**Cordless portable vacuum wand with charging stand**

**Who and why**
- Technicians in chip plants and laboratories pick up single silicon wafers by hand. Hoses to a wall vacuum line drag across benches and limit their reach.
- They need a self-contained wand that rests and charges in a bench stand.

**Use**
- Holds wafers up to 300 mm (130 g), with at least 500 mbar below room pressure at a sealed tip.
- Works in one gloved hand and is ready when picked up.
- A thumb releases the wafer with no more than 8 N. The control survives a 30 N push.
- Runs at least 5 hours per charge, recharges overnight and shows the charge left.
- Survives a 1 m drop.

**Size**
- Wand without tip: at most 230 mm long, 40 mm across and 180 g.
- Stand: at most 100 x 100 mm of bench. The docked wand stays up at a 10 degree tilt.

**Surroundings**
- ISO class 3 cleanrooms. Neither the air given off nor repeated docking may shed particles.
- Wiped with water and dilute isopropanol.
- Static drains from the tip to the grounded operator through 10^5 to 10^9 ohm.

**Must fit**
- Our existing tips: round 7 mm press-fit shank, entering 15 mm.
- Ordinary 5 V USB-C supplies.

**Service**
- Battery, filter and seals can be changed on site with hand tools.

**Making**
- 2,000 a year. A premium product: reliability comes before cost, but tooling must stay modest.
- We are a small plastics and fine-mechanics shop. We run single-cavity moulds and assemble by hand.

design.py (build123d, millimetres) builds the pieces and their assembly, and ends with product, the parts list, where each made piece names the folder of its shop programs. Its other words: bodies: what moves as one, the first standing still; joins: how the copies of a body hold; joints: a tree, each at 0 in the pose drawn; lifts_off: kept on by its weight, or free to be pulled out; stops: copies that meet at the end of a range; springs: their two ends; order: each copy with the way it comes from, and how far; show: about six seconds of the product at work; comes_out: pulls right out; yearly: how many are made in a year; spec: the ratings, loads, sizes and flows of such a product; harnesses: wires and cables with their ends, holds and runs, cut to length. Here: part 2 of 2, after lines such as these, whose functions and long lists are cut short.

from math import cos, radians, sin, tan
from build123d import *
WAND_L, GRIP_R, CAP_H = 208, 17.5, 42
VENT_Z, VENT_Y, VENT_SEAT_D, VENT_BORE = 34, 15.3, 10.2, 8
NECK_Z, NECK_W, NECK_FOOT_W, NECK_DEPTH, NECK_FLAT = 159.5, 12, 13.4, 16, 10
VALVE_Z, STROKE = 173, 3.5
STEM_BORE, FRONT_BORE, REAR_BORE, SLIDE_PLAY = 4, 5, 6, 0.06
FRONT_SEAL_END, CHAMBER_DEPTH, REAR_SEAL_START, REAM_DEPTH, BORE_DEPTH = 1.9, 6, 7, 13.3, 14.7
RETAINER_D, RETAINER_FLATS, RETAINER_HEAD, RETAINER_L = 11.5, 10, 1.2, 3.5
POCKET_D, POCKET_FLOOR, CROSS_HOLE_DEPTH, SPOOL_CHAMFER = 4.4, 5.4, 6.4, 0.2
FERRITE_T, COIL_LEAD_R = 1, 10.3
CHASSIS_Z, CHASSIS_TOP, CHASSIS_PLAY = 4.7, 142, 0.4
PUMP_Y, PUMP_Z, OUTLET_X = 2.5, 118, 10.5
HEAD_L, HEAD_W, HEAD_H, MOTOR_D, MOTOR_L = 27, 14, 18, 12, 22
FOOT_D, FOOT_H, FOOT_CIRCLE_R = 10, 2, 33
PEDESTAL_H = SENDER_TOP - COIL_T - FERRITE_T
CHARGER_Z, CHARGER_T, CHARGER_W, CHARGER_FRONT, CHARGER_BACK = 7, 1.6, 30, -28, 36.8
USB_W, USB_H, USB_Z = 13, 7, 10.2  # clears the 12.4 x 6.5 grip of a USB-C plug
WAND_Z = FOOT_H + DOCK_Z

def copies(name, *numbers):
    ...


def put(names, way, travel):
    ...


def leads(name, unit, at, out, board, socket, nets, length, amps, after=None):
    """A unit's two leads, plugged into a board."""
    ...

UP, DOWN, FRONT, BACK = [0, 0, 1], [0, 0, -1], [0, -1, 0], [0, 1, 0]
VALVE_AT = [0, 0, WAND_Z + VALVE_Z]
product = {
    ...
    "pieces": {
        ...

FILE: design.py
        "Cell": {"bought": "RCR123A lithium-ion cell 3.7 V 800 mAh", "material": "nickel steel can with filling", "finish": "steel", "grams": 18},
        "Filter medium": {"bought": "H14 HEPA filter medium, porous ePTFE, die-cut 26.4 x 11.4 x 1", "material": "ePTFE on polyester felt", "finish": "white felt", "grams": 0.1},
        "Ferrite shield": {"bought": "ferrite shield disc 22 x 11 x 1, notched", "material": "ferrite", "finish": "dark grey plastic", "grams": 1.3},
        "Magnet": {"bought": "MAGNET 6x5"},
        "O-ring": {"bought": "ORING 3.2x1", "material": "rubber FKM"},
        "Rear O-ring": {"bought": "ORING 4.2x1", "material": "rubber FKM"},
        "Retainer O-ring": {"bought": "ORING 7x1", "material": "rubber FKM"},
        "Tip O-ring": {"bought": "ORING 7x1", "material": "rubber FKM"},
        "Thermal pad": {"bought": "soft thermal gap pad 5 x 5 x 3, 3 W/mK, adhesive on one side", "material": "silicone", "finish": "grey rubber", "grams": 0.2},
        "Level LED": {"bought": "green 3 mm LED, 2 mA, legs clipped", "material": "epoxy", "finish": "#8cf01e plastic", "grams": 0.1},
        "Charge LED": {"bought": "red 3 mm LED, 2 mA, legs clipped", "material": "epoxy", "finish": "red plastic", "grams": 0.1},
        "Level lens": {"bought": "headed light pipe 3 mm, clear green", "material": "clear PC", "finish": "#8cf01e plastic", "grams": 0.02},
        "Charge lens": {"bought": "headed light pipe 1.6 mm, clear", "material": "clear PC", "finish": "clear", "grams": 0.01},
        "Insert": {"bought": "INSERT M2x2.5"},
        "Cap screw": {"bought": "ISO10642 M2x4", "material": "stainless steel 304", "finish": "stainless steel"},  # with a nylon locking patch
        "Board screw": {"bought": "TAPPING 2.2x6.5", "material": "stainless steel 304", "finish": "stainless steel"},
        "Stand screw": {"bought": "TAPPING 2.9x9.5", "material": "stainless steel 304", "finish": "stainless steel"},
        "Foot": {"bought": "FOOT 10x2", "material": "rubber PU", "finish": "black rubber"},
    },
    "bodies": {
        "stand": ["Stand shell-1"],
        "wand": ["Handle shell-1", "Neck-1", "Spring-1", "Retainer-1", "Bezel-1", "Charge lens-1", "Chassis-1", "Control board-1", "Charge LED-1", "Cell-1",
                 "Ferrite shield-2", "Coil-2", "Pump-1", "Suction hose-1", "Exhaust hose-1", "Filter cup-1", "Filter medium-1", "Filter lid-1",
                 "End cap-1", "Vent plug-1", *copies("Board screw", 4, 5), *copies("Level LED", 1, 2, 3), *copies("Cell contact", 1, 2),
                 *copies("Level lens", 1, 2, 3), *copies("Mount", 1, 2), *copies("Insert", 1, 2), *copies("Cap screw", 1, 2),
                 *copies("Tip O-ring", 1, 2), "Retainer O-ring-1", "Outlet boot-1", "Thermal pad-1"],
        "spool": ["Spool-1", "Button-1", "O-ring-1", "Rear O-ring-1"],
    },
    "joins": [
        ["Magnet-1", "Bottom plate-1", "glue"], ["Ferrite shield-1", "Bottom plate-1", "glue"], ["Coil-1", "Ferrite shield-1", "glue"],
        *[[foot, "Bottom plate-1", "glue"] for foot in copies("Foot", 1, 2, 3, 4)],
        ["Neck-1", "Handle shell-1", "weld"], ["Filter lid-1", "Filter cup-1", "weld"],  # ultrasonic; the ridges are drawn unmelted
        ["Button-1", "Spool-1", "glue"], ["Thermal pad-1", "Control board-1", "glue"],
        ["Bezel-1", "Handle shell-1", "glue"], ["Vent plug-1", "End cap-1", "glue"],
        *[[lens, "Handle shell-1", "glue"] for lens in ("Charge lens-1", *copies("Level lens", 1, 2, 3))],
        *[[insert, "End cap-1", "press"] for insert in copies("Insert", 1, 2)],  # melted in with a hot tip
        ["Ferrite shield-2", "Chassis-1", "glue"], ["Coil-2", "Ferrite shield-2", "glue"],
        *[[part, "Control board-1", "solder"] for part in ("Charge LED-1", *copies("Level LED", 1, 2, 3), *copies("Cell contact", 1, 2))],
        *[[mount, "Chassis-1", "press"] for mount in ("Outlet boot-1", *copies("Mount", 1, 2))],
        ["Filter cup-1", "Outlet boot-1", "press"], ["Pump-1", "Mount-1", "press"], ["Pump-1", "Mount-2", "press"],
        # hoses stretched over barbs, drawn unstretched
        ["Suction hose-1", "Pump-1", "press"], ["Exhaust hose-1", "Pump-1", "press"], ["Exhaust hose-1", "Filter lid-1", "press"],
        ["Suction hose-1", "Neck-1", "press"],  # a plug-in seal that the cap keeps together, and that pulls off for service
    ],
    "joints": [
        {"name": "lift", "type": "slide", "on": "stand", "moves": "wand", "at": [0, 0, WAND_Z], "axis": UP, "range": [0, 50], "lifts_off": True, "comes_out": True},
        {"name": "release", "type": "slide", "on": "wand", "moves": "spool", "at": VALVE_AT, "axis": BACK, "range": [0, STROKE]},
    ],
    "stops": [{"joint": "lift", "at": 0, "between": ["End cap-1", "Stand shell-1"]},
              {"joint": "release", "at": 0, "between": ["Spool-1", "Retainer-1"]}, {"joint": "release", "at": STROKE, "between": ["Button-1", "Neck-1"]}],
    "springs": [{"copy": "Spring-1", "from": ["wand", [0, BORE_DEPTH - NECK_DEPTH / 2, VALVE_AT[2]]], "to": ["spool", [0, POCKET_FLOOR - NECK_DEPTH / 2, VALVE_AT[2]]]}],
    "order": [
        {"put": ["Bottom plate-1"]},
        put("Stand board-1", UP, 30), put(copies("Board screw", 1, 2, 3), UP, 30),
        put("Magnet-1", UP, 20), put("Ferrite shield-1", UP, 20), put("Coil-1", UP, 20),
        put("Stand shell-1", UP, 40), put(copies("Stand screw", 1, 2, 3, 4), DOWN, 40), put(copies("Foot", 1, 2, 3, 4), DOWN, 10),
        {"group": "wand", "steps": [
            {"put": ["Handle shell-1"]},
            put("Neck-1", UP, 20),
            put("Tip O-ring-2", UP, 15), put("Tip O-ring-1", UP, 15),
            {"group": "valve", "steps": [
                {"put": ["Spool-1"]},
                put("Rear O-ring-1", FRONT, 15), put("O-ring-1", FRONT, 15), put("Retainer-1", FRONT, 15), put("Button-1", FRONT, 10),
                put("Retainer O-ring-1", BACK, 15), put("Spring-1", BACK, 10)]},
            put("@valve", FRONT, 20),
            put(["Charge lens-1", *copies("Level lens", 1, 2, 3)], FRONT, 10), put("Bezel-1", FRONT, 10),
            {"group": "works", "steps": [
                {"put": ["Chassis-1"]},
                {"group": "board", "steps": [{"put": ["Control board-1"]}, put("Thermal pad-1", BACK, 10),
                                             *[put(led, FRONT, 10) for led in ("Charge LED-1", *copies("Level LED", 1, 2, 3))]]},
                put("@board", FRONT, 20), put(copies("Board screw", 4, 5), FRONT, 15), put(copies("Cell contact", 1, 2), BACK, 30),
                put("Ferrite shield-2", DOWN, 10), put("Coil-2", DOWN, 10),
                {"group": "pump", "steps": [
                    {"put": ["Pump-1"]},
                    put("Mount-2", DOWN, 30), put("Mount-1", DOWN, 20), put("Suction hose-1", UP, 15), put("Exhaust hose-1", DOWN, 30),
                    {"group": "filter", "steps": [{"put": ["Filter cup-1"]}, put("Filter medium-1", UP, 10), put("Filter lid-1", UP, 10), put("Outlet boot-1", DOWN, 15)]},
                    put("@filter", DOWN, 15)]},
                put("@pump", BACK, 30), put("Cell-1", BACK, 30)]},
            put("@works", DOWN, 125),
            {"group": "cap", "steps": [{"put": ["End cap-1"]}, put("Insert-1", FRONT, 10), put("Insert-2", BACK, 10), put("Vent plug-1", BACK, 10)]},
            put("@cap", DOWN, 60), put("Cap screw-1", FRONT, 10), put("Cap screw-2", BACK, 10)]},
        put("@wand", UP, 30),
    ],
    "harnesses": [  # the coils' leads are stranded tails soldered to the winding's ends
        leads("Sender leads", "Coil-1", [0, COIL_LEAD_R, FOOT_H + PEDESTAL_H + FERRITE_T], DOWN, "Stand board-1", "J2", ("GND", "COIL"), 13, 0.65),
        leads("Receiver leads", "Coil-2", [0, -COIL_LEAD_R, WAND_Z + CHASSIS_Z - FERRITE_T], UP, "Control board-1", "J1", ("COIL", "GND"), 16, 0.4),
        leads("Pump leads", "Pump-1", [0, PUMP_Y + 2, WAND_Z + PUMP_Z - MOTOR_L], DOWN, "Control board-1", "J2", ("VBAT", "PUMP"), 25, 0.13, after="@pump"),
    ],
    "spec": {
        # volts and watts are the wand's; the stand takes 5 V and 1.7 W
        "size": [85, 85, WAND_Z + WAND_L], "volts": 3.7, "watts": 0.5, "run_hours": 5, "mbar": 400, "range_c": [15, 35],
        "vacuum": ["Neck-1", "Retainer-1", "Spool-1", "O-ring-1", "Rear O-ring-1", "Retainer O-ring-1", "Tip O-ring-2", "Spring-1", "Suction hose-1", "Pump-1"],
        "mates": [["Neck-1", "tip socket 7", [0, 0, WAND_Z + WAND_L], UP], ["Stand board-1", "USB-C", [0, CHARGER_BACK, FOOT_H + USB_Z], BACK]],
        "work": [{"drive": "release", "by": "finger", "out": "release", "travel": STROKE}],
        "loads": [{"joint": "release", "newtons": 30}],
        # suction, release and exhaust
        "flows": [{"of": "air", "bar": -0.6, "in": [0, 0, WAND_Z + WAND_L - 2], "out": [0, PUMP_Y, WAND_Z + PUMP_Z + HEAD_H],
                   "open": {"release": 0}, "shut": {"release": STROKE}, "bore": 1},
                  {"of": "air", "bar": -0.6, "in": [STEM_BORE / 2 + 0.1, -(RETAINER_HEAD + NECK_DEPTH) / 2, VALVE_AT[2]], "out": [0, 0, WAND_Z + WAND_L - 2],
                   "open": {"release": STROKE}, "shut": {"release": 0}},
                  {"of": "air", "bar": 0.01, "in": [OUTLET_X, PUMP_Y, WAND_Z + PUMP_Z], "out": [0, VENT_Y - 0.5, WAND_Z + VENT_Z], "bore": 1}],
    },
    "show": [
        {"light": True, "seconds": 0.8}, {"move": {"lift": 50}, "seconds": 1.6},
        {"move": {"release": STROKE}, "seconds": 1}, {"move": {"release": 0}, "seconds": 0.8}, {"move": {"lift": 0}, "seconds": 1.6},
    ],
}
